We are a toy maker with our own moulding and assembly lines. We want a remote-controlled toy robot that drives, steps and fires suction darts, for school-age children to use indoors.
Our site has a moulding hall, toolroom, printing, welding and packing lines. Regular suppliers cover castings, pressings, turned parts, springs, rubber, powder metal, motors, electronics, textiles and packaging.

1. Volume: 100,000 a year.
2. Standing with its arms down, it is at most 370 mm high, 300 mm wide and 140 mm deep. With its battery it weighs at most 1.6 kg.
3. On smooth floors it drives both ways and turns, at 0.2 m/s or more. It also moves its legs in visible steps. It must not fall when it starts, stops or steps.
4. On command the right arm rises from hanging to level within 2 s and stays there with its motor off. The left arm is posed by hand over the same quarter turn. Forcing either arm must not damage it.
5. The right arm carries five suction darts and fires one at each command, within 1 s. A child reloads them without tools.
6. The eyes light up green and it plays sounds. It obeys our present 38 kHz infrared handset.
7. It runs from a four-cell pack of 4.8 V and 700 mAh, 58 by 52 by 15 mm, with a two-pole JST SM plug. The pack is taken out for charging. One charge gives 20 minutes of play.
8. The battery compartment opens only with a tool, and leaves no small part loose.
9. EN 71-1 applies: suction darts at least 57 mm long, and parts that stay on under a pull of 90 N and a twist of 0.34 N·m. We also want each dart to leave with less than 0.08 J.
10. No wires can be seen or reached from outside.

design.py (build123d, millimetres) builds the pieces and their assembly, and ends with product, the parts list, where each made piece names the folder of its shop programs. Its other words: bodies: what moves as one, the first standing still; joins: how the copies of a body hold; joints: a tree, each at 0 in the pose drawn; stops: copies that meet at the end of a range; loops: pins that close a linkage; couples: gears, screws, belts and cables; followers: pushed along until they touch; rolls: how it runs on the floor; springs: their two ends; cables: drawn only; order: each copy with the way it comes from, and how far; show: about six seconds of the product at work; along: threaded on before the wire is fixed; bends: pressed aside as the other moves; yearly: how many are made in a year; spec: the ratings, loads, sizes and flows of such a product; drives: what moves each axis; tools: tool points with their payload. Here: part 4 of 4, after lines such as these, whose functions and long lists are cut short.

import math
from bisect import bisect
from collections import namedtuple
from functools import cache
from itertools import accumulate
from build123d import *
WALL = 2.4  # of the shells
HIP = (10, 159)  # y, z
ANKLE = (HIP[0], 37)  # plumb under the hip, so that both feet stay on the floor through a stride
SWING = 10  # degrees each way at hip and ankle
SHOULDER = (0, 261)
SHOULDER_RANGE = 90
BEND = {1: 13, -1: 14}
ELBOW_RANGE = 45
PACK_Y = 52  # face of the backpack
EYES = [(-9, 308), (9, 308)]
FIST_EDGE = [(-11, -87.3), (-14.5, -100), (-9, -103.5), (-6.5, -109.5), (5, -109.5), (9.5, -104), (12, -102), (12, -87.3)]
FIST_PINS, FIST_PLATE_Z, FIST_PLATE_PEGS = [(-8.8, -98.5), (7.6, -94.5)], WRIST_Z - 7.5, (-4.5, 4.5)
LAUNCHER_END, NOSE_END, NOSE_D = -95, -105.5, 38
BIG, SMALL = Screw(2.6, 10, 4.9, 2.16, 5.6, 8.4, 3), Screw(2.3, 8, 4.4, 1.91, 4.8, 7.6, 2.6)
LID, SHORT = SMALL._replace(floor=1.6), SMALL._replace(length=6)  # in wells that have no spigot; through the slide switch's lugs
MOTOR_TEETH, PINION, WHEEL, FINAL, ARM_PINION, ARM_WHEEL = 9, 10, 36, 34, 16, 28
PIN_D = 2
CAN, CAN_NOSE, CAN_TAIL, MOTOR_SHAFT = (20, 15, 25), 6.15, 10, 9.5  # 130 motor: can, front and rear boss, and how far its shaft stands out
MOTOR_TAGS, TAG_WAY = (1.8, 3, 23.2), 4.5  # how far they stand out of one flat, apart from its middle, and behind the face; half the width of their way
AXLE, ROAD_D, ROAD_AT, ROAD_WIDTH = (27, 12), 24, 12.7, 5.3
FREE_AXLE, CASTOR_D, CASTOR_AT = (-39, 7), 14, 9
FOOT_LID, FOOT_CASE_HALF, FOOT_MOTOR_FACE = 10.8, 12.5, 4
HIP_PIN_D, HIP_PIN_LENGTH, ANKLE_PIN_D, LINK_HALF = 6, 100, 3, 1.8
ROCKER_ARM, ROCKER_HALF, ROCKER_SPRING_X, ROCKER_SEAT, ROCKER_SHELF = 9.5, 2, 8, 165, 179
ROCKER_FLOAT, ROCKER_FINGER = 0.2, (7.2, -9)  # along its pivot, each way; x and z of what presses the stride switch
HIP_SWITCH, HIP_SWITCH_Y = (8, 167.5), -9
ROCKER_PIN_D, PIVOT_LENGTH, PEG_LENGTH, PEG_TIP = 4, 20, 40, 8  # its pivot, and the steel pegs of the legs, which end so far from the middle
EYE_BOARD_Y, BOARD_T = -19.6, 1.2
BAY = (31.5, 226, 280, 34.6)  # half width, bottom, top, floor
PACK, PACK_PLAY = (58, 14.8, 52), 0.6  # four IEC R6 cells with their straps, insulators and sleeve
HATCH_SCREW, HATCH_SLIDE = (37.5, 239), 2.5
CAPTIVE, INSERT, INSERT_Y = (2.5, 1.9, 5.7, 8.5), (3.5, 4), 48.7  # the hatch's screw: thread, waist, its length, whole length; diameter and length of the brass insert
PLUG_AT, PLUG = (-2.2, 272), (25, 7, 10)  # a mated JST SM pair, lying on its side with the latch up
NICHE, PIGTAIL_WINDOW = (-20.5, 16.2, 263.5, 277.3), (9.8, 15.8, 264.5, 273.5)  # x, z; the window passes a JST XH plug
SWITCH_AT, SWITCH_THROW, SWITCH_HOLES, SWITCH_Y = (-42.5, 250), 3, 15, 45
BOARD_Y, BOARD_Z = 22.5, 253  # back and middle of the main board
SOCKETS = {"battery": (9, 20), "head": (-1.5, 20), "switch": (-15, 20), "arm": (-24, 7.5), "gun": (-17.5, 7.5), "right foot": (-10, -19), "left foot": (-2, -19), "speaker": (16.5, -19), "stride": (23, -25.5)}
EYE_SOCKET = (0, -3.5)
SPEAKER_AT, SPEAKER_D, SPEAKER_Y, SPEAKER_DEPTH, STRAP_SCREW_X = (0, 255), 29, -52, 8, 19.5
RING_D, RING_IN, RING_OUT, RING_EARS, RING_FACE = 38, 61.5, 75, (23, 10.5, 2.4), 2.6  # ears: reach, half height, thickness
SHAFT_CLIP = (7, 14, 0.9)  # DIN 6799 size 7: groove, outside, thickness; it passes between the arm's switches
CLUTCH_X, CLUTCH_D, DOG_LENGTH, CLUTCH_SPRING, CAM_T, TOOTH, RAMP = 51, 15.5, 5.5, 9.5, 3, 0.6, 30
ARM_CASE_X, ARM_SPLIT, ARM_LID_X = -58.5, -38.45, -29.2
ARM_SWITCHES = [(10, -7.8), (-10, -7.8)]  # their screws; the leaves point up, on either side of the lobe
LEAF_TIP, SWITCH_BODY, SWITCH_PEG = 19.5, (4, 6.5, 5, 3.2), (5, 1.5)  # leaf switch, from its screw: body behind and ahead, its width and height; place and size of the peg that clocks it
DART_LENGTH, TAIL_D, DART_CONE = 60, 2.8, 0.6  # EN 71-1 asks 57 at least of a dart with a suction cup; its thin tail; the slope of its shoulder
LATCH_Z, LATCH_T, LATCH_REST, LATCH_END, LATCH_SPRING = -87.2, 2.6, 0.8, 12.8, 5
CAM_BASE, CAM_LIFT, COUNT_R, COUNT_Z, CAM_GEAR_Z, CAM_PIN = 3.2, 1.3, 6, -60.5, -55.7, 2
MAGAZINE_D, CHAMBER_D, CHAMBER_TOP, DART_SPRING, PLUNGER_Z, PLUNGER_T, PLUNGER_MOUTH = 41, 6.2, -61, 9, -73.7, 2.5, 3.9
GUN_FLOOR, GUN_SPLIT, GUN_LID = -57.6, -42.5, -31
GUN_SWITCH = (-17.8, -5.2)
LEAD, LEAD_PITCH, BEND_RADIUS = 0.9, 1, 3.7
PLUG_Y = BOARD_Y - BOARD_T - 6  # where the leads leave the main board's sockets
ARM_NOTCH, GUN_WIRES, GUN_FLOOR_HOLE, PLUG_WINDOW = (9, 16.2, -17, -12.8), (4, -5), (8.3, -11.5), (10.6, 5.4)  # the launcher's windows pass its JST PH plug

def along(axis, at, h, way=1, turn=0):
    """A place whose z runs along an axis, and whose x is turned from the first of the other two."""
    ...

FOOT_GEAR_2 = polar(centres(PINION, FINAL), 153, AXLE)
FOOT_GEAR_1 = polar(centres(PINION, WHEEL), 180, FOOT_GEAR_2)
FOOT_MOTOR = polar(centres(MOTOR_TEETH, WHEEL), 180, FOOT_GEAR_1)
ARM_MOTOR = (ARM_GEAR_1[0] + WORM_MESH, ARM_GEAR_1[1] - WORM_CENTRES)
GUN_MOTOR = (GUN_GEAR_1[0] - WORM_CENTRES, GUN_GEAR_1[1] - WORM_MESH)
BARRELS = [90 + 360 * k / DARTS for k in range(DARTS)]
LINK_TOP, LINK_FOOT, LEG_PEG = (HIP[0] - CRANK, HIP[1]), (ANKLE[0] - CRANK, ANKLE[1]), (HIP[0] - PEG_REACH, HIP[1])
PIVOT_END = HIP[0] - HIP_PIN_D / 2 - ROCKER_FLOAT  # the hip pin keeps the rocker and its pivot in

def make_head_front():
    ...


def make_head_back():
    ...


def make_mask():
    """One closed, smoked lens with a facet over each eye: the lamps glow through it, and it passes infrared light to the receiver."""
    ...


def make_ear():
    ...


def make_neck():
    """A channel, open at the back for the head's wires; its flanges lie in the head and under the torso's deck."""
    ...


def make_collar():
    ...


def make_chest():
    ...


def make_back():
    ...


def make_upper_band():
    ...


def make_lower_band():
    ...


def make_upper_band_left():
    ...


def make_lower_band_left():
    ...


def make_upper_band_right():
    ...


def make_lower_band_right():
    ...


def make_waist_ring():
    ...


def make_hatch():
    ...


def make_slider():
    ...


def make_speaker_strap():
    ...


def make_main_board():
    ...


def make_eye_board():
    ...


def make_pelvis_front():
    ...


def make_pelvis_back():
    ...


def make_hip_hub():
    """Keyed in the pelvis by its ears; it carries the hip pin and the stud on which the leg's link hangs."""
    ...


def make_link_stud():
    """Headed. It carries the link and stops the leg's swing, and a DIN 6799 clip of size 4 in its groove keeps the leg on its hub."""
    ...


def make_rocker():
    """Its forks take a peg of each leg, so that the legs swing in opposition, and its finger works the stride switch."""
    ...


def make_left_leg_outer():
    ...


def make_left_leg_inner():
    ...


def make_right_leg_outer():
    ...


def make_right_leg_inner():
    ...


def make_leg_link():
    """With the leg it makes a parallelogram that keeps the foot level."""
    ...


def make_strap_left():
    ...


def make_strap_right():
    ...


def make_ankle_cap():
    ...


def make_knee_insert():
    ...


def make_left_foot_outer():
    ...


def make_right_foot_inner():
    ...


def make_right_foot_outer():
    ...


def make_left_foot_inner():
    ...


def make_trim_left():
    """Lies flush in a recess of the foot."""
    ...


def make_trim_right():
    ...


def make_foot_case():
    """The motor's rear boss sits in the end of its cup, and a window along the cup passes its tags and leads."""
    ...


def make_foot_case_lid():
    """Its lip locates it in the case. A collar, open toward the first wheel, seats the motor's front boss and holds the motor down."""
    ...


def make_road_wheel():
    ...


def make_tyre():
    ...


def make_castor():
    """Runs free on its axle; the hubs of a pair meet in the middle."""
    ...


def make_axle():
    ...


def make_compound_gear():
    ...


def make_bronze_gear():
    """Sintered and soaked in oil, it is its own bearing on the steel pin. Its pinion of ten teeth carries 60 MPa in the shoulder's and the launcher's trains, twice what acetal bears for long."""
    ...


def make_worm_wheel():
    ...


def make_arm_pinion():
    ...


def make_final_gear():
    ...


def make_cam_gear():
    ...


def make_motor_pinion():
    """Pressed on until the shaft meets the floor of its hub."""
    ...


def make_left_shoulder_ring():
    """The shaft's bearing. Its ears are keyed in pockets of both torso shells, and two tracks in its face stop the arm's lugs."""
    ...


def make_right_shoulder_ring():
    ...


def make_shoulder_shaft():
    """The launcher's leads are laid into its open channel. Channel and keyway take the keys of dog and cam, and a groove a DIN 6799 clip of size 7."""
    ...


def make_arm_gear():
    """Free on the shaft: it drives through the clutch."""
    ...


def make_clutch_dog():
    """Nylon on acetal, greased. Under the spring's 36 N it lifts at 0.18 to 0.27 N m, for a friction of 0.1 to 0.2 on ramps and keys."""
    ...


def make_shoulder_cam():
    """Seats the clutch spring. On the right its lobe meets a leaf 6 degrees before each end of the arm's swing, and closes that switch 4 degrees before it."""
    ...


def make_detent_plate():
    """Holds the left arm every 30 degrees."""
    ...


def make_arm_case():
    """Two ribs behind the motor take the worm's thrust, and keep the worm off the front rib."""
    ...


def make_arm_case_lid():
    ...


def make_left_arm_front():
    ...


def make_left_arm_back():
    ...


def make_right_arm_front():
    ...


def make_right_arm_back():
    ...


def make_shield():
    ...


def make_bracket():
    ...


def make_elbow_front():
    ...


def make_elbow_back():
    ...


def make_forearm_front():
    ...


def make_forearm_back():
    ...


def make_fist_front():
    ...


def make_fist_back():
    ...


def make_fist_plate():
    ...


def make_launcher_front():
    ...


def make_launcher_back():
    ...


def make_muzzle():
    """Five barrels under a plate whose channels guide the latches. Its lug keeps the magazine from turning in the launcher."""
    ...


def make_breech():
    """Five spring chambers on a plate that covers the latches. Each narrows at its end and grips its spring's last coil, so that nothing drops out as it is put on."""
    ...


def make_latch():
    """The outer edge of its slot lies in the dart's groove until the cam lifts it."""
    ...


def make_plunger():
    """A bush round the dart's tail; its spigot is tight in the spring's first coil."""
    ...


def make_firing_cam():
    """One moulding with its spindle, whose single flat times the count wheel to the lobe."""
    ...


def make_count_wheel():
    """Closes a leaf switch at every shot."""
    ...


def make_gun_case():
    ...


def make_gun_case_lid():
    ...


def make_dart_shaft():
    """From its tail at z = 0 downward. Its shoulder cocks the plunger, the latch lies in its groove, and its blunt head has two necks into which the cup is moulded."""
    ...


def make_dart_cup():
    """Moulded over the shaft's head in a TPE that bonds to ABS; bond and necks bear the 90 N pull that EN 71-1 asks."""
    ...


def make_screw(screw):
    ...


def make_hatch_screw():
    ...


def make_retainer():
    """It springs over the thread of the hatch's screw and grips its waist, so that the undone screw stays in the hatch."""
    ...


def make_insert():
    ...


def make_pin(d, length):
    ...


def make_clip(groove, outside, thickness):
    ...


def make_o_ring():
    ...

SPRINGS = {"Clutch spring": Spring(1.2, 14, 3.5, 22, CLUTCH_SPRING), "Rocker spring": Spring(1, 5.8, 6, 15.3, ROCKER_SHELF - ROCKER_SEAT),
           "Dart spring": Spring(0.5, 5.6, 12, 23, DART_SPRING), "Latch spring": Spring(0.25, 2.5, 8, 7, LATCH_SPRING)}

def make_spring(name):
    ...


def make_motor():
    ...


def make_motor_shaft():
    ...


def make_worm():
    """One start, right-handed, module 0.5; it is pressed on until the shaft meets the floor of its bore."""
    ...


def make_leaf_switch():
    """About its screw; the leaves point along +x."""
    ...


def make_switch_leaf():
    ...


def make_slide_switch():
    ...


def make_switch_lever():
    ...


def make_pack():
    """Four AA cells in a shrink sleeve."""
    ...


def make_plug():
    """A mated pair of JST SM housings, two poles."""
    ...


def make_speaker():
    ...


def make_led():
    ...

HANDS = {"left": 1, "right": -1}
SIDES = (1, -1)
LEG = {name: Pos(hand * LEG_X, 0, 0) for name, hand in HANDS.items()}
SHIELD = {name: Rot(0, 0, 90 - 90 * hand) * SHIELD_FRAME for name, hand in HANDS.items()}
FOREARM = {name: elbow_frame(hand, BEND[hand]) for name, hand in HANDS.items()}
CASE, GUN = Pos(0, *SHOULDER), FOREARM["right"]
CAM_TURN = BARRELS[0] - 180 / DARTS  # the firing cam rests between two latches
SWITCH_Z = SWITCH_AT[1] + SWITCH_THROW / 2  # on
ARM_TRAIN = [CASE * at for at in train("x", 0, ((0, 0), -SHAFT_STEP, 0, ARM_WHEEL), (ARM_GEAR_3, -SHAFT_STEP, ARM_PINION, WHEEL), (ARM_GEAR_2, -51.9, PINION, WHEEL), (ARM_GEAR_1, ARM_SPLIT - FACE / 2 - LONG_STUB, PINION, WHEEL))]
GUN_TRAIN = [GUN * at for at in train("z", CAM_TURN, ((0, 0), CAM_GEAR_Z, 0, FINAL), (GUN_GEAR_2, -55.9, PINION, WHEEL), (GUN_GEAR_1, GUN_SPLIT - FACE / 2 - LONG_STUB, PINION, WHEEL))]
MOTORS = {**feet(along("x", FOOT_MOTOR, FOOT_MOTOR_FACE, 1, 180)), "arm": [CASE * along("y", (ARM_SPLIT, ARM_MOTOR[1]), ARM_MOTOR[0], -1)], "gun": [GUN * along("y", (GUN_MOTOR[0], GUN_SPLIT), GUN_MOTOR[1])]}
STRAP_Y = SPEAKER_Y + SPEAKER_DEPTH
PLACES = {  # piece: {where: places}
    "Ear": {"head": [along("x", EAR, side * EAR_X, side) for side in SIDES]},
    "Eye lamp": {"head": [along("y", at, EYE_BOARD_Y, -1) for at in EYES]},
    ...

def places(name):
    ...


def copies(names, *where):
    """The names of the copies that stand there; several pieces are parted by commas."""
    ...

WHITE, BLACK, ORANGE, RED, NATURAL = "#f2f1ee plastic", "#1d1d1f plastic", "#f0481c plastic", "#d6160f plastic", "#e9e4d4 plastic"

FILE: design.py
MADE = {
    ("ABS", WHITE): "Head front, Head back, Neck, Chest, Back, Hatch, Speaker strap, Pelvis front, Pelvis back, Left leg outer, Left leg inner, Right leg outer, Right leg inner, "
                    "Left foot outer, Left foot inner, Right foot outer, Right foot inner, Road wheel, Left shoulder ring, Right shoulder ring, Arm case, Arm case lid, Shield, "
                    "Forearm front, Forearm back, Launcher front, Launcher back, Muzzle, Breech, Gun case, Gun case lid, Dart shaft",
    ("ABS", BLACK): "Ear, Collar, Lower band, Lower band left, Lower band right, Strap left, Strap right, Knee insert, Left arm front, Left arm back, Right arm front, Right arm back, "
                    "Bracket, Elbow front, Elbow back, Fist front, Fist back",
    ("ABS", ORANGE): "Upper band, Upper band left, Upper band right, Waist ring, Ankle cap, Trim left, Trim right, Fist plate",
    ("ABS", RED): "Slider",
    ("PC", "#121214 plastic"): "Mask",  # smoked and see-through: it looks black until the lamps are lit
    ("TPE", RED): "Dart cup",
    ("TPE", "black rubber"): "Tyre",
    ("acetal (POM)", NATURAL): "Hip hub, Rocker, Leg link, Foot case, Foot case lid, Castor, Motor pinion, Worm wheel, Compound gear, Final gear, Cam gear, Arm gear, Arm pinion, Detent plate, Shoulder shaft, Shoulder cam, "
                               "Firing cam, Count wheel, Latch, Plunger",
    ("PA6", NATURAL): "Clutch dog",
    ("sintered bronze", "bronze"): "Bronze gear",
    ("cold-heading steel C10C", "steel"): "Link stud, Axle",
    ("spring steel", "steel"): ", ".join(SPRINGS),
    ("FR4", "green"): "Main board, Eye board",
}
MOTOR = {"bought": "130 brushed DC motor 4.8 V 2 W 12000 rpm, with knurled 2 mm shaft and 100 nF suppressor", "finish": "steel"}
LEAF_SWITCH = {"bought": "leaf switch, normally open, 12 V 0.1 A, closes after 0.3 mm, with a locating hole"}
SLIDE_SWITCH = {"bought": "slide switch 12 V 3 A, with two lugs 15 apart"}
BOUGHT = {
    "Long screw": {"bought": "TAPPING 2.6x10"}, "Screw": {"bought": "TAPPING 2.3x8"}, "Short screw": {"bought": "TAPPING 2.3x6"}, "Hatch insert": {"bought": "INSERT M2.5x4"},
    "Hatch screw": {"bought": "captive pan head screw M2.5 x 8.5 with a waisted shank", "finish": "zinc steel", "grams": 0.5, "threads": [{"male": True, "d": CAPTIVE[0], "pitch": 0.45, "from": [0, 0, -CAPTIVE[2]], "to": [0, 0, -CAPTIVE[3]]}]},
    "Hatch retainer": {"bought": "nylon retaining washer for M2.5, 4.4 x 0.4", "material": "PA6", "finish": NATURAL, "grams": 0.01, "flexible": True},
    "Link pin": {"bought": "ISO2338 3x12"}, "Ankle pin": {"bought": "ISO2338 3x55"}, "Free axle": {"bought": "ISO2338 2x35"},
    "Short gear pin": {"bought": "ISO2338 2x14"}, "Gear pin": {"bought": "ISO2338 2x24"}, "Long gear pin": {"bought": "ISO2338 2x28"},
    "Hip pin": {"bought": "ISO2338 6x100"}, "Rocker pivot": {"bought": "ISO2338 4x20"}, "Leg peg": {"bought": "knurled dowel pin 4 x 40, hardened steel", "finish": "steel", "grams": 3.9},
    "Hip clip": {"bought": "DIN6799 4"}, "Shoulder clip": {"bought": "DIN6799 7"}, "O-ring": {"bought": "ORING 8x2"},
    "Motor": {**MOTOR, "grams": 17}, "Motor shaft": {**MOTOR, "grams": 0.8},
    "Worm": {"bought": "worm, module 0.5, one start, 7 x 12, with a blind bore for a 2 mm shaft", "material": "acetal (POM)", "finish": NATURAL, "grams": 0.4},
    "Leaf switch": {**LEAF_SWITCH, "finish": BLACK, "grams": 0.3}, "Switch leaf": {**LEAF_SWITCH, "material": "phosphor bronze", "finish": "bronze", "flexible": True},
    "Slide switch": {**SLIDE_SWITCH, "finish": "steel", "grams": 1.3}, "Switch lever": {**SLIDE_SWITCH, "finish": BLACK, "grams": 0.1},
    "Battery pack": {"bought": "NiCd battery pack 4.8 V 700 mAh, 4 x AA, with PTC fuse and keyed JST SM plug", "finish": "#2f8f4a plastic", "grams": 84},
    "Battery plug": {"bought": "JST SM connector pair, 2 poles, 3 A", "finish": BLACK, "grams": 1},
    "Speaker": {"bought": "speaker 29 mm 8 ohm 0.5 W", "finish": "steel", "grams": 9},
    "Eye lamp": {"bought": "green LED 3 mm 2.1 V 20 mA", "finish": "#27e04a plastic", "grams": 0.3},
}


# ---------------------------------------------------------------- how it moves
def point(frame, *at):
    return [round(v, 3) for v in (frame * Pos(*at)).position]


def heading(frame, *way):
    return [round(v, 5) for v in (frame * Pos(*way)).position - frame.position]


def hinge(name, on, moves, frame, span=None, **more):
    """About the z of a frame."""
    return {"name": name, "type": "hinge", "on": on, "moves": moves, "at": point(frame, 0, 0, 0), "axis": heading(frame, 0, 0, 1), **({"range": span} if span else {}), **more}


def slide(name, on, frame, span, **more):
    return {**hinge(name, on, name, frame, span, **more), "type": "slide"}


def spring(copy, first, second):
    name, k = copy.split("-")
    frame = places(name)[int(k) - 1]
    return {"copy": copy, "from": [first, point(frame, 0, 0, 0)], "to": [second, point(frame, 0, 0, SPRINGS[name].fitted)]}


BODIES, JOINS, JOINTS, STOPS, LOOPS, COUPLES, FOLLOWERS, COILS, DRIVES = {"torso": []}, [], [], [], [], [], [], [], []


def join(kind, *pairs):
    """Each pair is two lists of copies: the same number, or one that takes all the others."""
    for many, hosts in pairs:
        JOINS.extend([copy, hosts[k % len(hosts)], kind] for k, copy in enumerate(many))


def gearing(on, driven, last, *stages):
    """A train from the driven joint back to the motor. A stage is: its name, frame, ratio and copies, the meshing one first."""
    for name, frame, ratio, members in stages:
        BODIES[name] = members
        JOINTS.append(hinge(name, on, name, frame))
        COUPLES.append({"follows": name, "drive": driven, "ratio": round(ratio, 4), "between": [members[0], last]})
        driven, last = name, members[0]


def drive(joint, where, rated, peak, speed):
    DRIVES.append({"joint": joint, "by": copies("Motor, Motor shaft", where), "rated": rated, "peak": peak, "speed": speed})

def leg(name, hand):
    own, side, frame = lambda pieces: copies(pieces, name), name.capitalize(), lambda at: LEG[name] * along("x", at, 0)
    shells = lambda part: copies(f"{side} {part} outer, {side} {part} inner")[::hand]  # the one toward +x first
    BODIES[f"{name} leg"] = shells("leg") + own("Strap left, Strap right, Ankle cap, Knee insert, Ankle pin, Leg peg") + copies("Long screw", f"{name} leg")
    BODIES[f"{name} link"] = own("Leg link")
    BODIES[f"{name} foot"] = shells("foot") + own("Trim left, Trim right, Foot case, Foot case lid, Motor, Short gear pin, Link pin, Free axle") + copies("Long screw, Screw", f"{name} foot")
    BODIES[f"{name} wheels"] = own("Axle, Final gear, Road wheel, Tyre")
    for k, castor in enumerate(own("Castor"), 1):
        BODIES[f"{name} castor {k}"] = [castor]
        JOINTS.append(hinge(f"{name} castor {k}", f"{name} foot", f"{name} castor {k}", frame(FREE_AXLE)))
    JOINTS.extend([hinge(f"{name} hip", "torso", f"{name} leg", frame(HIP), [-SWING, SWING], holds_by="load"), hinge(f"{name} ankle", f"{name} leg", f"{name} foot", frame(ANKLE), [-SWING, SWING]),
                   hinge(f"{name} link", "torso", f"{name} link", frame(LINK_TOP), [-SWING, SWING]),
                   hinge(f"{name} wheels", f"{name} foot", f"{name} wheels", frame(AXLE))])
    LOOPS.append({"between": [f"{name} link", f"{name} foot"], "at": point(frame(LINK_FOOT), 0, 0, 0), "axis": [1, 0, 0]})
    STOPS.extend({"joint": f"{name} hip", "at": way * SWING, "between": [f"{side} leg inner-1", *own("Link stud")]} for way in SIDES if hand > 0)
    second, first = own("Compound gear")
    gearing(f"{name} foot", f"{name} wheels", *own("Final gear"), (f"{name} gear 2", frame(FOOT_GEAR_2), -FINAL / PINION, [second]), (f"{name} gear 1", frame(FOOT_GEAR_1), -WHEEL / PINION, [first]),
            (f"{name} rotor", frame(FOOT_MOTOR), -WHEEL / MOTOR_TEETH, own("Motor pinion, Motor shaft")))
    drive(f"{name} wheels", name, 0.02, 0.1, 1200)
    COILS.append(spring(*own("Rocker spring"), "rocker", "torso"))
    join("glue", (own("Strap left, Strap right"), shells("leg")), (own("Ankle cap"), own("Strap left, Strap right")), (own("Knee insert"), shells("leg")), (own("Trim left, Trim right"), shells("foot")))
    # The stud is pressed in up to its head; knurls hold the peg, the pinion, the final gear and the wheels, and the tyres are stretched on
    join("press", (own("Link stud"), own("Hip hub")), (own("Leg peg"), [f"{side} leg inner-1"]), (own("Final gear, Road wheel"), own("Axle")), (own("Tyre"), own("Road wheel")), (own("Motor pinion"), own("Motor shaft")))


def arm(name, hand):
    own, side = lambda pieces: copies(pieces, name), name.capitalize()
    BODIES[f"{name} arm"] = (copies(f"{side} arm front, {side} arm back") + own("Shoulder shaft, Shoulder cam, Shoulder clip, Clutch spring, Shield, Bracket")
                             + copies("Long screw, Screw", f"{name} arm", f"{name} bracket", f"{name} shield"))
    BODIES[f"{name} forearm"] = own("Elbow front, Elbow back, O-ring") + copies("Screw", f"{name} elbow")
    span = [-BEND[hand], ELBOW_RANGE - BEND[hand]]
    JOINTS.append(hinge(f"{name} shoulder", "torso", f"{name} arm", along("x", SHOULDER, hand * RING_OUT, -1), [0, SHOULDER_RANGE], **({"holds_by": ["Clutch dog-1", "Detent plate-1"]} if hand > 0 else {})))
    JOINTS.append(hinge(f"{name} elbow", f"{name} arm", f"{name} forearm", FOREARM[name] * along("x", (0, 0), 0, -1), span, holds_by=[own("O-ring")[0], f"{side} arm front-1"]))
    STOPS.extend({"joint": f"{name} shoulder", "at": at, "between": [f"{side} arm back-1", f"{side} shoulder ring-1"]} for at in (0, SHOULDER_RANGE))
    STOPS.extend({"joint": f"{name} elbow", "at": at, "between": [*own(f"Elbow {half}"), f"{side} arm {half}-1"]} for at, half in zip(span, ("back", "front")))


for name, hand in HANDS.items():
    leg(name, hand)
    arm(name, hand)

# The hips have no motor: the feet drive in turn, and the rocker makes one leg swing against the other. The stride switch tells which leg leads, and changes over where they stand side by side.
BODIES["rocker"] = ["Rocker-1"]
JOINTS.append(hinge("rocker", "torso", "rocker", along("y", (0, HIP[1]), LEG_PEG[0]), {"turn": [1 - SWING, SWING - 1], "slide": [-ROCKER_FLOAT, ROCKER_FLOAT]}, type="turn-slide"))
LOOPS += [{"type": "slot", "between": ["rocker", f"{name} leg"], "at": [hand * ROCKER_ARM, *LEG_PEG], "axis": [0, 1, 0], "along": [1, 0, 0]} for name, hand in HANDS.items()]

# The left shoulder clicks from tooth to tooth; the right one is driven through the same teeth, which slip if the arm is forced.
BODIES["detent"] = ["Clutch dog-1"]
JOINTS.append(slide("detent", "left arm", places("Clutch dog")[0], [0, TOOTH]))
FOLLOWERS.append({"joint": "detent", "between": ["Clutch dog-1", "Detent plate-1"], "toward": -1})
COILS += [spring("Clutch spring-1", "left arm", "detent"), spring("Clutch spring-2", "right arm", "right arm")]
BODIES["left forearm"] += copies("Forearm front, Forearm back, Fist front, Fist back, Fist plate, Long screw", "forearm")
BODIES["right arm"] += ["Clutch dog-2", "Arm gear-1"]
back = Rot(180, 0, 0)
gearing("torso", "right shoulder", "Arm gear-1", ("arm gear 3", ARM_TRAIN[1] * back, -ARM_WHEEL / ARM_PINION, ["Arm pinion-1"]), ("arm gear 2", ARM_TRAIN[2] * back, -WHEEL / PINION, copies("Bronze gear", "arm")),
        ("arm gear 1", ARM_TRAIN[3] * back, -WHEEL / PINION, copies("Worm wheel", "arm")), ("arm rotor", MOTORS["arm"][0], -WHEEL, copies("Worm, Motor shaft", "arm")))
drive("right shoulder", "arm", 0.15, 0.25, 72)

BODIES["right forearm"] += (copies("Launcher front, Launcher back, Muzzle, Breech, Gun case, Gun case lid, Motor, Gear pin, Leaf switch, Switch leaf, Latch spring, Dart spring", "gun")
                            + copies("Screw", "gun switch", "launcher", "muzzle", "gun case", "gun lid"))
BODIES["firing cam"] = copies("Firing cam, Count wheel, Cam gear")
JOINTS.append(hinge("firing cam", "right forearm", "firing cam", GUN_TRAIN[0]))
gearing("right forearm", "firing cam", "Cam gear-1", ("gun gear 2", GUN_TRAIN[1], -FINAL / PINION, copies("Bronze gear", "gun")),
        ("gun gear 1", GUN_TRAIN[2], -WHEEL / PINION, copies("Worm wheel", "gun")), ("gun rotor", MOTORS["gun"][0], WHEEL, copies("Worm, Motor shaft", "gun")))
drive("firing cam", "gun", 0.1, 0.3, 133)
for k, a in enumerate(BARRELS, 1):
    barrel = places("Dart shaft")[k - 1] * back
    BODIES.update({f"latch {k}": [f"Latch-{k}"], f"dart {k}": [f"Dart shaft-{k}", f"Dart cup-{k}"], f"plunger {k}": [f"Plunger-{k}"]})
    JOINTS += [slide(f"latch {k}", "right forearm", places("Latch spring")[k - 1], [0, CAM_LIFT]),
               slide(f"dart {k}", "right forearm", barrel, [0, DART_LENGTH], comes_out=True, after={"firing cam": a - CAM_TURN}),
               slide(f"plunger {k}", "right forearm", barrel, [0, PLUNGER_Z - LATCH_Z - LATCH_T])]
    FOLLOWERS += [{"joint": f"latch {k}", "between": [f"Latch-{k}", "Firing cam-1"], "toward": -1}, {"joint": f"plunger {k}", "between": [f"Plunger-{k}", f"Dart shaft-{k}"], "toward": 1}]
    COILS += [spring(f"Latch spring-{k}", f"latch {k}", "right forearm"), spring(f"Dart spring-{k}", f"plunger {k}", "right forearm")]

BODIES["power switch"] = ["Switch lever-1", "Slider-1"]
JOINTS.append(slide("power switch", "torso", Pos(SWITCH_AT[0], SWITCH_Y, SWITCH_Z), [-SWITCH_THROW, 0], holds_by=["Switch lever-1", "Slide switch-1"]))
STOPS += [{"joint": "power switch", "at": at, "between": ["Switch lever-1", "Slide switch-1"]} for at in (-SWITCH_THROW, 0)]

join("glue", (copies("Ear"), ["Head back-1"]), (copies("Collar, Upper band, Lower band"), ["Chest-1"]), (copies("Upper band left, Upper band right, Lower band left, Lower band right"), ["Back-1"]),
     (copies("Fist front, Fist plate"), ["Fist back-1"]))
join("press", (copies("Worm"), copies("Motor shaft", "arm", "gun")), (BODIES["firing cam"][1:], ["Firing cam-1"]), (["Hatch insert-1"], ["Back-1"]), (["Hatch retainer-1"], ["Hatch screw-1"]), (["Slider-1"], ["Switch lever-1"]))
join("overmould", (copies("Dart cup"), copies("Dart shaft")))
join("solder", (copies("Eye lamp"), ["Eye board-1"]))


# ---------------------------------------------------------------- how it goes together
X, Y, Z = Vector(1, 0, 0), Vector(0, 1, 0), Vector(0, 0, 1)


def put(what, way=None, travel=45, frame=Pos(), **more):
    """what: copies, a group, or the name of a piece of which there is one."""
    what = what if isinstance(what, list) else [what] if what[0] == "@" else copies(what)
    return {"put": what, **({"from": heading(frame, *way), "travel": travel} if way else {}), **more}


def aside(name, *steps):
    return {"group": name, "steps": list(steps)}


def from_both_sides(pair, travel=20, frame=Pos(), way=X):
    return [put([copy], way * side, travel, frame) for copy, side in zip(pair, SIDES)]


def leg_steps(name, hand):
    own, side, out = lambda pieces: copies(pieces, name), name.capitalize(), X * hand
    gears = own("Compound gear")
    return aside(
        f"{name} leg",
        aside(f"{name} axle", put(own("Axle")), put(own("Final gear"), X)),
        aside(f"{name} drive", put(own("Foot case")), put(own("Short gear pin"), X), put(own("Motor, Motor shaft"), X), put(own("Motor pinion"), X), put(f"@{name} axle", X), put(gears[:1], X), put(gears[1:], X),
              put(own("Foot case lid"), X), put(copies("Screw", f"{name} foot"), X), *from_both_sides(own("Road wheel")), *from_both_sides(own("Tyre"))),
        aside(f"{name} castors", put(own("Free axle")), *from_both_sides(own("Castor"))),
        aside(f"{name} foot", put(f"{side} foot outer"), put(f"@{name} drive", -out), put(f"@{name} castors", -out), put(own("Link pin"), -out), put(own("Leg link"), -out),
              put(f"{side} foot inner", -out), put(copies("Long screw", f"{name} foot"), -out), *from_both_sides(own("Trim left, Trim right"), 30)),
        put(own("Hip hub")), put(own("Link stud"), -out), put(f"{side} leg inner", out), put(own("Hip clip"), path=[[0, 0, -6], [20 * hand, 0, 0]]), put(own("Leg peg"), out),
        put(f"@{name} foot", out, 70), put(f"{side} leg outer", out),
        put(copies("Long screw", f"{name} leg"), -out), put(own("Ankle pin"), out, 70), *from_both_sides(own("Strap left, Strap right"), 40), *from_both_sides(own("Ankle cap")), *from_both_sides(own("Knee insert")))


def elbow_steps(name):
    own, frame = lambda pieces: copies(pieces, name), FOREARM[name]
    return aside(f"{name} elbow", put(own("Elbow back")), put(own("Elbow front"), -Y, 30, frame), put(copies("Screw", f"{name} elbow"), Y, 30, frame), *from_both_sides(own("O-ring"), 10, frame))


def clutch_steps(name, inward):
    return [*(put(copies(piece, name), inward) for piece in ("Clutch dog", "Clutch spring", "Shoulder cam")), put(copies("Shoulder clip", name), path=[[0, 13, 0], [20 * inward.X, 0, 0]])]


def arm_steps(name, *shoulder):
    own, side, frame = lambda pieces: copies(pieces, name), name.capitalize(), SHIELD[name]
    return aside(f"{name} arm", aside(f"{name} shield", put(own("Shield")), put(own("Bracket"), -Z, 30, frame), put(copies("Screw", f"{name} shield"), -Z, 50, frame)),
                 put(f"{side} arm back"), put(own("Shoulder shaft"), -Y), put(f"@{name} forearm", -Y, 70), put(f"{side} arm front", -Y), put(copies("Long screw", f"{name} arm"), Y),
                 put(f"@{name} shield", Z, 50, frame), *from_both_sides(copies("Screw", f"{name} bracket"), 30, way=Y), put(f"{side} shoulder ring", -X * HANDS[name], 50), *shoulder)


def motor_steps(where):
    return aside(f"{where} motor", put(copies("Motor, Motor shaft", where)), put(copies("Worm", where), Z, 20, MOTORS[where][0]))


def in_gun(what, way, travel=45):
    return put(copies(what, "gun") if isinstance(what, str) and what in PLACES else what, way, travel, GUN)


def in_forearm(what, way):
    return put(what, way, 60, FOREARM["left"])


ORDER = [
    *(leg_steps(name, hand) for name, hand in HANDS.items()),
    aside("rocker", put("Rocker"), put("Rocker spring", Z)),
    aside("hips", put("@left leg"), put("Hip pin", -X, 60), put("@right leg", -X, 60)),
    aside("legs", put("Pelvis front"), put(copies("Leaf switch, Switch leaf", "stride"), Y), put(copies("Screw", "stride switch"), Y), put("Rocker pivot", Y), put("@rocker", Y), put("@hips", Y, 100), put("Pelvis back", Y, 70),
          put(copies("Long screw", "pelvis"), Y), put("Waist ring", Z)),
    motor_steps("arm"),
    aside("arm lid", put("Arm case lid"), *(put([a, b], -X) for a, b in zip(copies("Leaf switch", "arm"), copies("Switch leaf", "arm"))), put(copies("Screw", "arm switch"), -X)),
    *map(elbow_steps, HANDS),
    aside("fist", put("Fist back"), in_forearm("Fist front", -Y), in_forearm("Fist plate", X)),
    aside("left forearm", put("Forearm back"), in_forearm("@fist", -Y), in_forearm("@left elbow", -Y), in_forearm("Forearm front", -Y), in_forearm(copies("Long screw", "forearm"), Y)),
    motor_steps("gun"),
    aside("breech", put("Breech"), in_gun("Dart spring", -Z), in_gun("Plunger", -Z)),
    aside("gun case", put("Gun case"), in_gun("Gear pin", Z), in_gun(copies("Leaf switch, Switch leaf", "gun"), -Z), in_gun(copies("Screw", "gun switch"), -Z)),
    aside("magazine", put("Muzzle"), in_gun("Firing cam", Z), in_gun("Latch", Z), in_gun("Latch spring", Z), in_gun("@breech", Z), in_gun(copies("Screw", "muzzle"), -Z), in_gun("Count wheel", Z), in_gun("@gun case", Z),
          in_gun(copies("Screw", "gun case"), Z), *(in_gun(gear, Z) for gear in ("Cam gear", "Bronze gear", "Worm wheel")), in_gun("@gun motor", Z), in_gun("Gun case lid", Z), in_gun(copies("Screw", "gun lid"), Z)),
    aside("right forearm", put("Launcher back"), in_gun("@magazine", -Y, 70), in_gun("@right elbow", -Y, 70), in_gun("Launcher front", -Y), in_gun(copies("Screw", "launcher"), Y)),
    arm_steps("left", put("Detent plate", -X), put(copies("Screw", "detent"), -X), *clutch_steps("left", -X)),
    arm_steps("right", put("Arm case", X), put(copies("Screw", "arm case"), X), put(copies("Gear pin, Long gear pin", "arm"), X), put("Arm gear", X), put("Arm pinion", X), put(copies("Bronze gear", "arm"), X),
              put(copies("Worm wheel", "arm"), X), *clutch_steps("right", X), put("@arm motor", X), put("@arm lid", X), put(copies("Screw", "arm lid"), X)),
    aside("switch", put("Slide switch, Switch lever"), put("Slider", Y)),
    aside("chest", put("Chest"), put("Speaker", Y, 90), put("Speaker strap", Y, 90), put(copies("Screw", "speaker"), Y, 90)),
    aside("eye board", put("Eye board"), put("Eye lamp", -Y)),
    aside("face", put("Head front"), put("Mask", Y), put("@eye board", Y)),
    put("Back"), put("Hatch insert", Y), put("@switch", -Y, 90), put(copies("Short screw", "switch"), -Y, 90), put("Main board", -Y, 70), put(copies("Screw", "board"), -Y, 70),
    *(put(f"@{name}", -Y, 120) for name in ("legs", "left arm", "right arm")), put("Neck", -Y), put("@chest", -Y, 110), put(copies("Long screw", "torso"), Y, 70),
    put("Upper band", -Y, 60), put("Lower band", -Y, 60), put("Upper band left, Upper band right", Y, 60), put("Lower band left, Lower band right", Y, 60),
    put("Collar", Z), put("Head back", path=[[0, 6.5, 0], [0, 0, 50]]), put("@face", -Y, 60), put(copies("Screw", "head"), Y, 60), *from_both_sides(copies("Ear")),
    put("Battery plug", Y), put("Battery pack", Y), put("Hatch retainer", Y), put("Hatch", path=[[HATCH_SLIDE - 0.1, 0, 0], [0, 20, 0]]), put("Hatch screw", Y),
]
for k, frame in enumerate(places("Latch"), 1):  # each cup comes onto its shaft in the mould
    ORDER += [aside(f"dart {k}", put([f"Dart shaft-{k}"]), put([f"Dart cup-{k}"], -Z, 20, GUN)), put(f"@dart {k}", -Z, DART_LENGTH, GUN, aside={f"Latch-{k}": heading(frame, LATCH_REST, 0, 0)})]


# ---------------------------------------------------------------- wiring
def leads(colours, *runs, across=X, pins=(-1, 1)):
    """Wires from the pins of a plug, then side by side through corners. A run is: a body, its frame, and the corners that lie on it."""
    corners = [(body, (frame * Pos(*p)).position) for body, frame, *points in runs for p in points]
    ways = [(b - a).normalized() for (_, a), (_, b) in zip(corners, corners[1:])]
    path = [(*corners[0], ways[0], across)]
    for (body, p), u, v in zip(corners[1:], ways, ways[1:]):
        angle = u.get_angle(v)
        reach, across = BEND_RADIUS * math.tan(math.radians(angle) / 2), across.rotate(Axis((0, 0, 0), u.cross(v)), angle) if angle > 0.01 else across
        path += [(body, p - u * reach, u, path[-1][3]), (body, p + v * reach, v, across)]
    path.append((*corners[-1], ways[-1], across))
    colours = colours.split()
    wire = lambda pin, offset: [[body, [round(c, 2) for c in p + side * (offset if k else pin)], [round(c, 3) for c in way]] for k, (body, p, way, side) in enumerate(path)]
    return [{"d": LEAD, "finish": f"{colour} plastic", "through": wire(pins[k], LEAD_PITCH * (k - (len(colours) - 1) / 2))} for k, colour in enumerate(colours)]


def from_socket(name, reach, *corners, dx=0, dz=0):
    """Straight out of a plug on the main board, then on through the torso."""
    x, z = SOCKETS[name][0] + dx, BOARD_Z + SOCKETS[name][1] + dz
    return ("torso", Pos(), (x, PLUG_Y, z), (x, PLUG_Y - reach, z), *corners)


def foot_leads(name, hand):
    z, (y, high), tags = HIP[1] - 9.3, FOOT_MOTOR, FOOT_MOTOR_FACE - MOTOR_TAGS[2]
    return leads("red black", from_socket(f"{name} foot", 11, (hand * 4, 3, 205), (hand * 4, 5, 192), (hand * 4.5, 15, 184), (hand * 6.5, 16, 166), (hand * 6.5, 16, z), (hand * 12.5, 5.5, z), (hand * 22, 1, z)),
                 (f"{name} leg", LEG[name], (-hand * 5, 1, z), (-hand * 4.5, 3, 120), (-hand * 4.5, 3, 90), (-hand * 3, 14, 60), (0, 23, 49)),
                 (f"{name} foot", LEG[name], (0, 23, 38), (-5, 16, 31.4), (-9, 2, 30.5), (-15, -12.3, 29.6), (tags + 1.5, y - 12.5, high + 4.5), (tags, y - CAN[1] / 2 - MOTOR_TAGS[0], high)))


def gun_leads(colours, dz, *end):
    y = SHOULDER[0] - 0.3 + dz * 0.7
    return leads(colours, from_socket("gun", 3, (SOCKETS["gun"][0], y, SHOULDER[1]), (-70, y, SHOULDER[1]), dz=dz), ("right arm", Pos(), (-86, y, SHOULDER[1]), (-97, y, SHOULDER[1] - 5)),
                 ("right forearm", GUN, (-3.5, y, 0), (-3.5, y, -19), (GUN_WIRES[0], GUN_WIRES[1] + y, -28), *end), across=Z, pins=(dz - 1, dz + 1))


def arm_switch_leads(dz, pin, x, *stations):
    """Round the lid, through its notch, and along the switches' ends."""
    low, high = SHOULDER[1] + ARM_NOTCH[2] - 0.6, SHOULDER[1] + ARM_SWITCHES[0][1] - SWITCH_BODY[0] + 0.5
    return leads("blue white", from_socket("arm", 4 + dz, (-24, 11 - dz, low - 0.5), (-29, 19, low), (x, 19, low), *((x, y, high) for y in stations), dz=dz), across=Z, pins=(pin - dz, 4 - dz))


# Supply: pack 4.8 V 700 mAh with its PTC -> keyed plug -> J1 -> 2 A resettable fuse -> slide switch on J2, which cuts every drive -> rail VM, with a diode across it against a reversed pack.
#     1 A when driving. Arm and launcher run one at a time and only while the feet stand, so the peak is both feet stalled and the speaker: 2 x 1.35 + 0.3 = 3 A.
# VM 4.8 V, 3 A: three H-bridges of 4 A MOSFETs -> left and right foot motor (J3, J4) and arm motor (J5); one low-side MOSFET -> launcher motor (J6); PAM8302 -> speaker (J7), 0.3 A.
#     Each motor has 26 AWG leads and a resettable fuse of its own (F2 to F5), which holds its running 0.4 A, and trips from 1 A: within seconds at its stall of 1.35 A.
# +3V3 from AP2112K, 0.6 A: controller, sound memory, and the eye board (J8, four leads: lamps and infrared receiver, which also takes the handset's stop key).
# Plugs, JST: pack XH 2, switch XH 3; feet PH 2, speaker PH 3, launcher PH 4, arm PH 5; stride switch ZH 2, head ZH 4. Only the feet's are alike.
# Inputs of the controller: arm down and arm up (J5), shot counter (J6) and stride (J9), each a leaf switch to ground. No brakes or encoders: the worms hold.
# The feet's pulse width is ramped over 0.5 s at each start and stop, and a reversal passes through a stop: 0.5 m/s2, where 1.4 would lift the front wheels.
#     After each step or turn the feet are driven against each other until the stride switch changes over.
# The arm's motor is cut as its switch closes, or after 2 s; the arm coasts 2 degrees and rests short of its stop, so that the gears carry only its weight.
NICHE_Y = BAY[3] - 1.6
CABLES = [
    *leads("red black", ("torso", Pos(), (8, BAY[3], NICHE[2] + 1.6), (3, NICHE_Y, NICHE[2] + 1.6), (NICHE[0] + 1.6, NICHE_Y, NICHE[2] + 1.6), (NICHE[0] + 1.6, NICHE_Y - 1.5, PLUG_AT[1] + 1), (PLUG_AT[0] - PLUG[0] / 2, NICHE_Y - 1.5, PLUG_AT[1] + 1)), across=Z, pins=(-0.5, 0.5)),
    *leads("red black", from_socket("battery", 24, (15.1, PLUG_Y - 24, 267.5), (15.1, 31, 267.5), (PLUG_AT[0] + PLUG[0] / 2, 31, 268.5)), pins=(-1.25, 1.25)),
    *leads("red red", from_socket("switch", 12, (-20, PLUG_Y - 12, 281), (-27, 27, 280), (-40.5, 30, 272), (SWITCH_AT[0], 33, SWITCH_AT[1]), (SWITCH_AT[0], SWITCH_Y - 5.5, SWITCH_AT[1])), pins=(-2.5, 2.5)),
    # The speaker's leads lie in a loop, long enough to be plugged in with the chest beside the back
    *leads("yellow black", from_socket("speaker", 14, (38, -8, 234), (38, -24, 256), (12, -26, 260), (12, -28, 236), (7, -40, 245), (7, SPEAKER_Y + 3, 245)), pins=(-2, 2)),
    *leads("red black white green", from_socket("head", PLUG_Y - 1, (0, 1, EYES[0][1] + EYE_SOCKET[1]), (0, EYE_BOARD_Y + BOARD_T + 4.3, EYES[0][1] + EYE_SOCKET[1])), pins=(-2.25, -0.75, 0.75, 2.25)),
    *leads("blue white", from_socket("stride", 9, (11, -2, 227), (11.5, -5, 200), (16, -7.4, 186), (16, -7.4, HIP_SWITCH[1] + 7.5), (HIP_SWITCH[0] + 1, -7.4, HIP_SWITCH[1] + SWITCH_BODY[0])), pins=(-0.75, 0.75)),
    *(lead for name, hand in HANDS.items() for lead in foot_leads(name, hand)),
    *leads("red black", from_socket("arm", 12, (-27.6, 4, 246), (ARM_SPLIT + CAN[1] / 2 + MOTOR_TAGS[0] + 0.5, ARM_MOTOR[0] + MOTOR_TAGS[2], SHOULDER[1] + ARM_MOTOR[1]), dz=-3), across=Z),
    *arm_switch_leads(1.5, 0, ARM_SPLIT + 0.8, 8, ARM_SWITCHES[1][0] + 2),
    *arm_switch_leads(4, 2, ARM_SPLIT + 1.6, 8),
    *gun_leads("red black", -1, (4.5, -6, -37), (5.8, -18, GUN_SPLIT), (GUN_MOTOR[0] + CAN[1] / 2 + MOTOR_TAGS[0], GUN_MOTOR[1] - MOTOR_TAGS[2], GUN_SPLIT)),
    *gun_leads("blue white", 1, (4.5, -4, -37), (*GUN_FLOOR_HOLE, -50), (*GUN_FLOOR_HOLE, GUN_FLOOR - 2.2), (-9, -12.5, GUN_FLOOR - 2), (GUN_SWITCH[0] + 2, GUN_SWITCH[1] - 2.5, GUN_FLOOR - 1.6)),
]


def placed(piece, name):
    return [at * piece for at in places(name)]


if __name__ == "__main__":
    assembly = Compound(children=[
        Pos() * make_head_front(),  # Head front-1
        Pos() * make_head_back(),  # Head back-1
        Pos() * make_mask(),  # Mask-1
        *placed(make_ear(), "Ear"),  # Ear
        along("y", (0, EYES[0][1]), EYE_BOARD_Y + BOARD_T, -1) * make_eye_board(),  # Eye board-1
        *placed(make_led(), "Eye lamp"),  # Eye lamp
        Pos() * make_neck(),  # Neck-1
        Pos() * make_collar(),  # Collar-1
        Pos() * make_chest(),  # Chest-1
        Pos() * make_back(),  # Back-1
        Pos() * make_upper_band(),  # Upper band-1
        Pos() * make_lower_band(),  # Lower band-1
        Pos() * make_upper_band_left(),  # Upper band left-1
        Pos() * make_upper_band_right(),  # Upper band right-1
        Pos() * make_lower_band_left(),  # Lower band left-1
        Pos() * make_lower_band_right(),  # Lower band right-1
        Pos() * make_waist_ring(),  # Waist ring-1
        Pos() * make_hatch(),  # Hatch-1
        along("y", HATCH_SCREW, PACK_Y + 1.55) * make_hatch_screw(),  # Hatch screw-1
        along("y", HATCH_SCREW, INSERT_Y) * make_retainer(),  # Hatch retainer-1
        along("y", HATCH_SCREW, INSERT_Y) * make_insert(),  # Hatch insert-1
        along("y", SPEAKER_AT, SPEAKER_Y) * make_speaker(),  # Speaker-1
        along("y", SPEAKER_AT, STRAP_Y) * make_speaker_strap(),  # Speaker strap-1
        along("y", (0, BOARD_Z), BOARD_Y, -1) * make_main_board(),  # Main board-1
        Pos(0, BAY[3] + PACK[1] / 2, (BAY[1] + BAY[2]) / 2) * make_pack(),  # Battery pack-1
        Pos(PLUG_AT[0], BAY[3] - PLUG[1] / 2 - 0.3, PLUG_AT[1]) * make_plug(),  # Battery plug-1
        Pos(SWITCH_AT[0], SWITCH_Y, SWITCH_AT[1]) * make_slide_switch(),  # Slide switch-1
        Pos(SWITCH_AT[0], SWITCH_Y, SWITCH_Z) * make_switch_lever(),  # Switch lever-1
        Pos(SWITCH_AT[0], PACK_Y - WALL - 1.6, SWITCH_Z) * make_slider(),  # Slider-1
        Pos() * make_pelvis_front(),  # Pelvis front-1
        Pos() * make_pelvis_back(),  # Pelvis back-1
        Pos(0, *LEG_PEG) * make_rocker(),  # Rocker-1
        along("y", (0, HIP[1]), PIVOT_END - PIVOT_LENGTH) * make_pin(ROCKER_PIN_D, PIVOT_LENGTH),  # Rocker pivot-1
        *placed(make_pin(ROCKER_PIN_D, PEG_LENGTH), "Leg peg"),  # Leg peg
        *placed(make_spring("Rocker spring"), "Rocker spring"),  # Rocker spring
        *placed(make_hip_hub(), "Hip hub"),  # Hip hub
        along("x", HIP, -HIP_PIN_LENGTH / 2) * make_pin(HIP_PIN_D, HIP_PIN_LENGTH),  # Hip pin-1
        *placed(make_link_stud(), "Link stud"),  # Link stud
        *placed(make_clip(4, 9, 0.7), "Hip clip"),  # Hip clip
        LEG["left"] * make_left_leg_outer(),  # Left leg outer-1
        LEG["left"] * make_left_leg_inner(),  # Left leg inner-1
        LEG["right"] * make_right_leg_outer(),  # Right leg outer-1
        LEG["right"] * make_right_leg_inner(),  # Right leg inner-1
        *placed(make_leg_link(), "Leg link"),  # Leg link
        *placed(make_pin(ANKLE_PIN_D, 12), "Link pin"),  # Link pin
        *placed(make_pin(ANKLE_PIN_D, 55), "Ankle pin"),  # Ankle pin
        *placed(make_strap_left(), "Strap left"),  # Strap left
        *placed(make_strap_right(), "Strap right"),  # Strap right
        *placed(make_ankle_cap(), "Ankle cap"),  # Ankle cap
        *placed(make_knee_insert(), "Knee insert"),  # Knee insert
        LEG["left"] * make_left_foot_outer(),  # Left foot outer-1
        LEG["left"] * make_left_foot_inner(),  # Left foot inner-1
        LEG["right"] * make_right_foot_outer(),  # Right foot outer-1
        LEG["right"] * make_right_foot_inner(),  # Right foot inner-1
        *placed(make_trim_left(), "Trim left"),  # Trim left
        *placed(make_trim_right(), "Trim right"),  # Trim right
        *placed(make_foot_case(), "Foot case"),  # Foot case
        *placed(make_foot_case_lid(), "Foot case lid"),  # Foot case lid
        *placed(make_axle(), "Axle"),  # Axle
        *placed(make_road_wheel(), "Road wheel"),  # Road wheel
        *placed(make_tyre(), "Tyre"),  # Tyre
        *placed(make_pin(PIN_D, 35), "Free axle"),  # Free axle
        *placed(make_castor(), "Castor"),  # Castor
        *placed(make_motor(), "Motor"),  # Motor
        *placed(make_motor_shaft(), "Motor shaft"),  # Motor shaft
        *placed(make_motor_pinion(), "Motor pinion"),  # Motor pinion
        *placed(make_worm(), "Worm"),  # Worm
        *placed(make_worm_wheel(), "Worm wheel"),  # Worm wheel
        *placed(make_compound_gear(), "Compound gear"),  # Compound gear
        *placed(make_bronze_gear(), "Bronze gear"),  # Bronze gear
        *placed(make_final_gear(), "Final gear"),  # Final gear
        *placed(make_pin(PIN_D, 14), "Short gear pin"),  # Short gear pin
        *placed(make_pin(PIN_D, 24), "Gear pin"),  # Gear pin
        *placed(make_pin(PIN_D, 28), "Long gear pin"),  # Long gear pin
        *placed(make_leaf_switch(), "Leaf switch"),  # Leaf switch
        *placed(make_switch_leaf(), "Switch leaf"),  # Switch leaf

        CASE * make_arm_case(),  # Arm case-1
        CASE * make_arm_case_lid(),  # Arm case lid-1
        ARM_TRAIN[0] * make_arm_gear(),  # Arm gear-1
        ARM_TRAIN[1] * make_arm_pinion(),  # Arm pinion-1
        along("x", SHOULDER, -ARM_CASE_X, -1) * make_detent_plate(),  # Detent plate-1
        CASE * make_left_shoulder_ring(),  # Left shoulder ring-1
        CASE * make_right_shoulder_ring(),  # Right shoulder ring-1
        *placed(make_shoulder_shaft(), "Shoulder shaft"),  # Shoulder shaft
        *placed(make_clutch_dog(), "Clutch dog"),  # Clutch dog
        *placed(make_spring("Clutch spring"), "Clutch spring"),  # Clutch spring
        *placed(make_shoulder_cam(), "Shoulder cam"),  # Shoulder cam
        *placed(make_clip(*SHAFT_CLIP), "Shoulder clip"),  # Shoulder clip
        Pos() * make_left_arm_front(),  # Left arm front-1
        Pos() * make_left_arm_back(),  # Left arm back-1
        Pos() * make_right_arm_front(),  # Right arm front-1
        Pos() * make_right_arm_back(),  # Right arm back-1
        *placed(make_shield(), "Shield"),  # Shield
        *placed(make_bracket(), "Bracket"),  # Bracket
        *placed(make_elbow_front(), "Elbow front"),  # Elbow front
        *placed(make_elbow_back(), "Elbow back"),  # Elbow back
        *placed(make_o_ring(), "O-ring"),  # O-ring
        FOREARM["left"] * make_forearm_front(),  # Forearm front-1
        FOREARM["left"] * make_forearm_back(),  # Forearm back-1
        FOREARM["left"] * make_fist_front(),  # Fist front-1
        FOREARM["left"] * make_fist_back(),  # Fist back-1
        FOREARM["left"] * along("x", (0, FIST_PLATE_Z), FIST_EDGE[-1][0]) * make_fist_plate(),  # Fist plate-1
        GUN * make_launcher_front(),  # Launcher front-1
        GUN * make_launcher_back(),  # Launcher back-1
        GUN * make_muzzle(),  # Muzzle-1
        GUN * make_breech(),  # Breech-1
        GUN * make_gun_case(),  # Gun case-1
        GUN * make_gun_case_lid(),  # Gun case lid-1
        GUN_TRAIN[0] * make_cam_gear(),  # Cam gear-1
        GUN * along("z", (0, 0), LATCH_Z, 1, CAM_TURN) * make_firing_cam(),  # Firing cam-1
        GUN * along("z", (0, 0), COUNT_Z, 1, CAM_TURN + 180) * make_count_wheel(),  # Count wheel-1
        *placed(make_latch(), "Latch"),  # Latch
        *placed(make_spring("Latch spring"), "Latch spring"),  # Latch spring
        *placed(make_plunger(), "Plunger"),  # Plunger
        *placed(make_spring("Dart spring"), "Dart spring"),  # Dart spring
        *placed(make_dart_shaft(), "Dart shaft"),  # Dart shaft
        *placed(make_dart_cup(), "Dart cup"),  # Dart cup
        *placed(make_screw(BIG), "Long screw"),  # Long screw
        *placed(make_screw(SMALL), "Screw"),  # Screw
        *placed(make_screw(SHORT), "Short screw"),  # Short screw
    ])

product = {
    "name": "Remote-controlled dart robot",
    "yearly": 100000,
    "pieces": {**{name: {"folder": name.lower().replace(" ", "_"), "material": material, "finish": finish} for (material, finish), names in MADE.items() for name in names.split(", ")}, **BOUGHT},
    "bodies": BODIES,
    "joins": JOINS,
    "joints": JOINTS,
    "stops": STOPS,
    "loops": LOOPS,
    "couples": COUPLES,
    "followers": FOLLOWERS,
    "springs": COILS,
    "bends": [["Switch leaf-1", "Shoulder cam-2"], ["Switch leaf-2", "Shoulder cam-2"], ["Switch leaf-3", "Count wheel-1"], ["Switch leaf-4", "Rocker-1"]],
    "drives": DRIVES,
    "tools": [{"on": "Muzzle-1", "at": point(GUN, 0, 0, NOSE_END), "payload_kg": 0.01}],
    "rolls": {"along": [0, -1, 0], "wheels": [[f"{name} {joint}", copy] for name in HANDS for joint, copy in zip(("castor 1", "castor 2", "wheels"), copies("Castor, Tyre", name))]},
    "spec": {"size": [270, 125, 330], "grams": 1400, "volts": 4.8, "run_hours": 0.33},
    "cables": CABLES,
    "order": ORDER,
    "show": [
        {"light": True, "move": {"left hip": SWING, "roll": 25}, "seconds": 0.7},
        {"move": {"left hip": -SWING, "roll": 70}, "seconds": 1.1},
        {"move": {"left hip": 0, "roll": 100}, "seconds": 0.7},
        {"move": {"right shoulder": 60, "right elbow": 16, "left shoulder": 30, "left elbow": 30}, "seconds": 2},
        {"move": {"firing cam": BARRELS[0] - CAM_TURN}, "seconds": 1},
        {"move": {"dart 1": DART_LENGTH}, "seconds": 0.5},
    ],
}
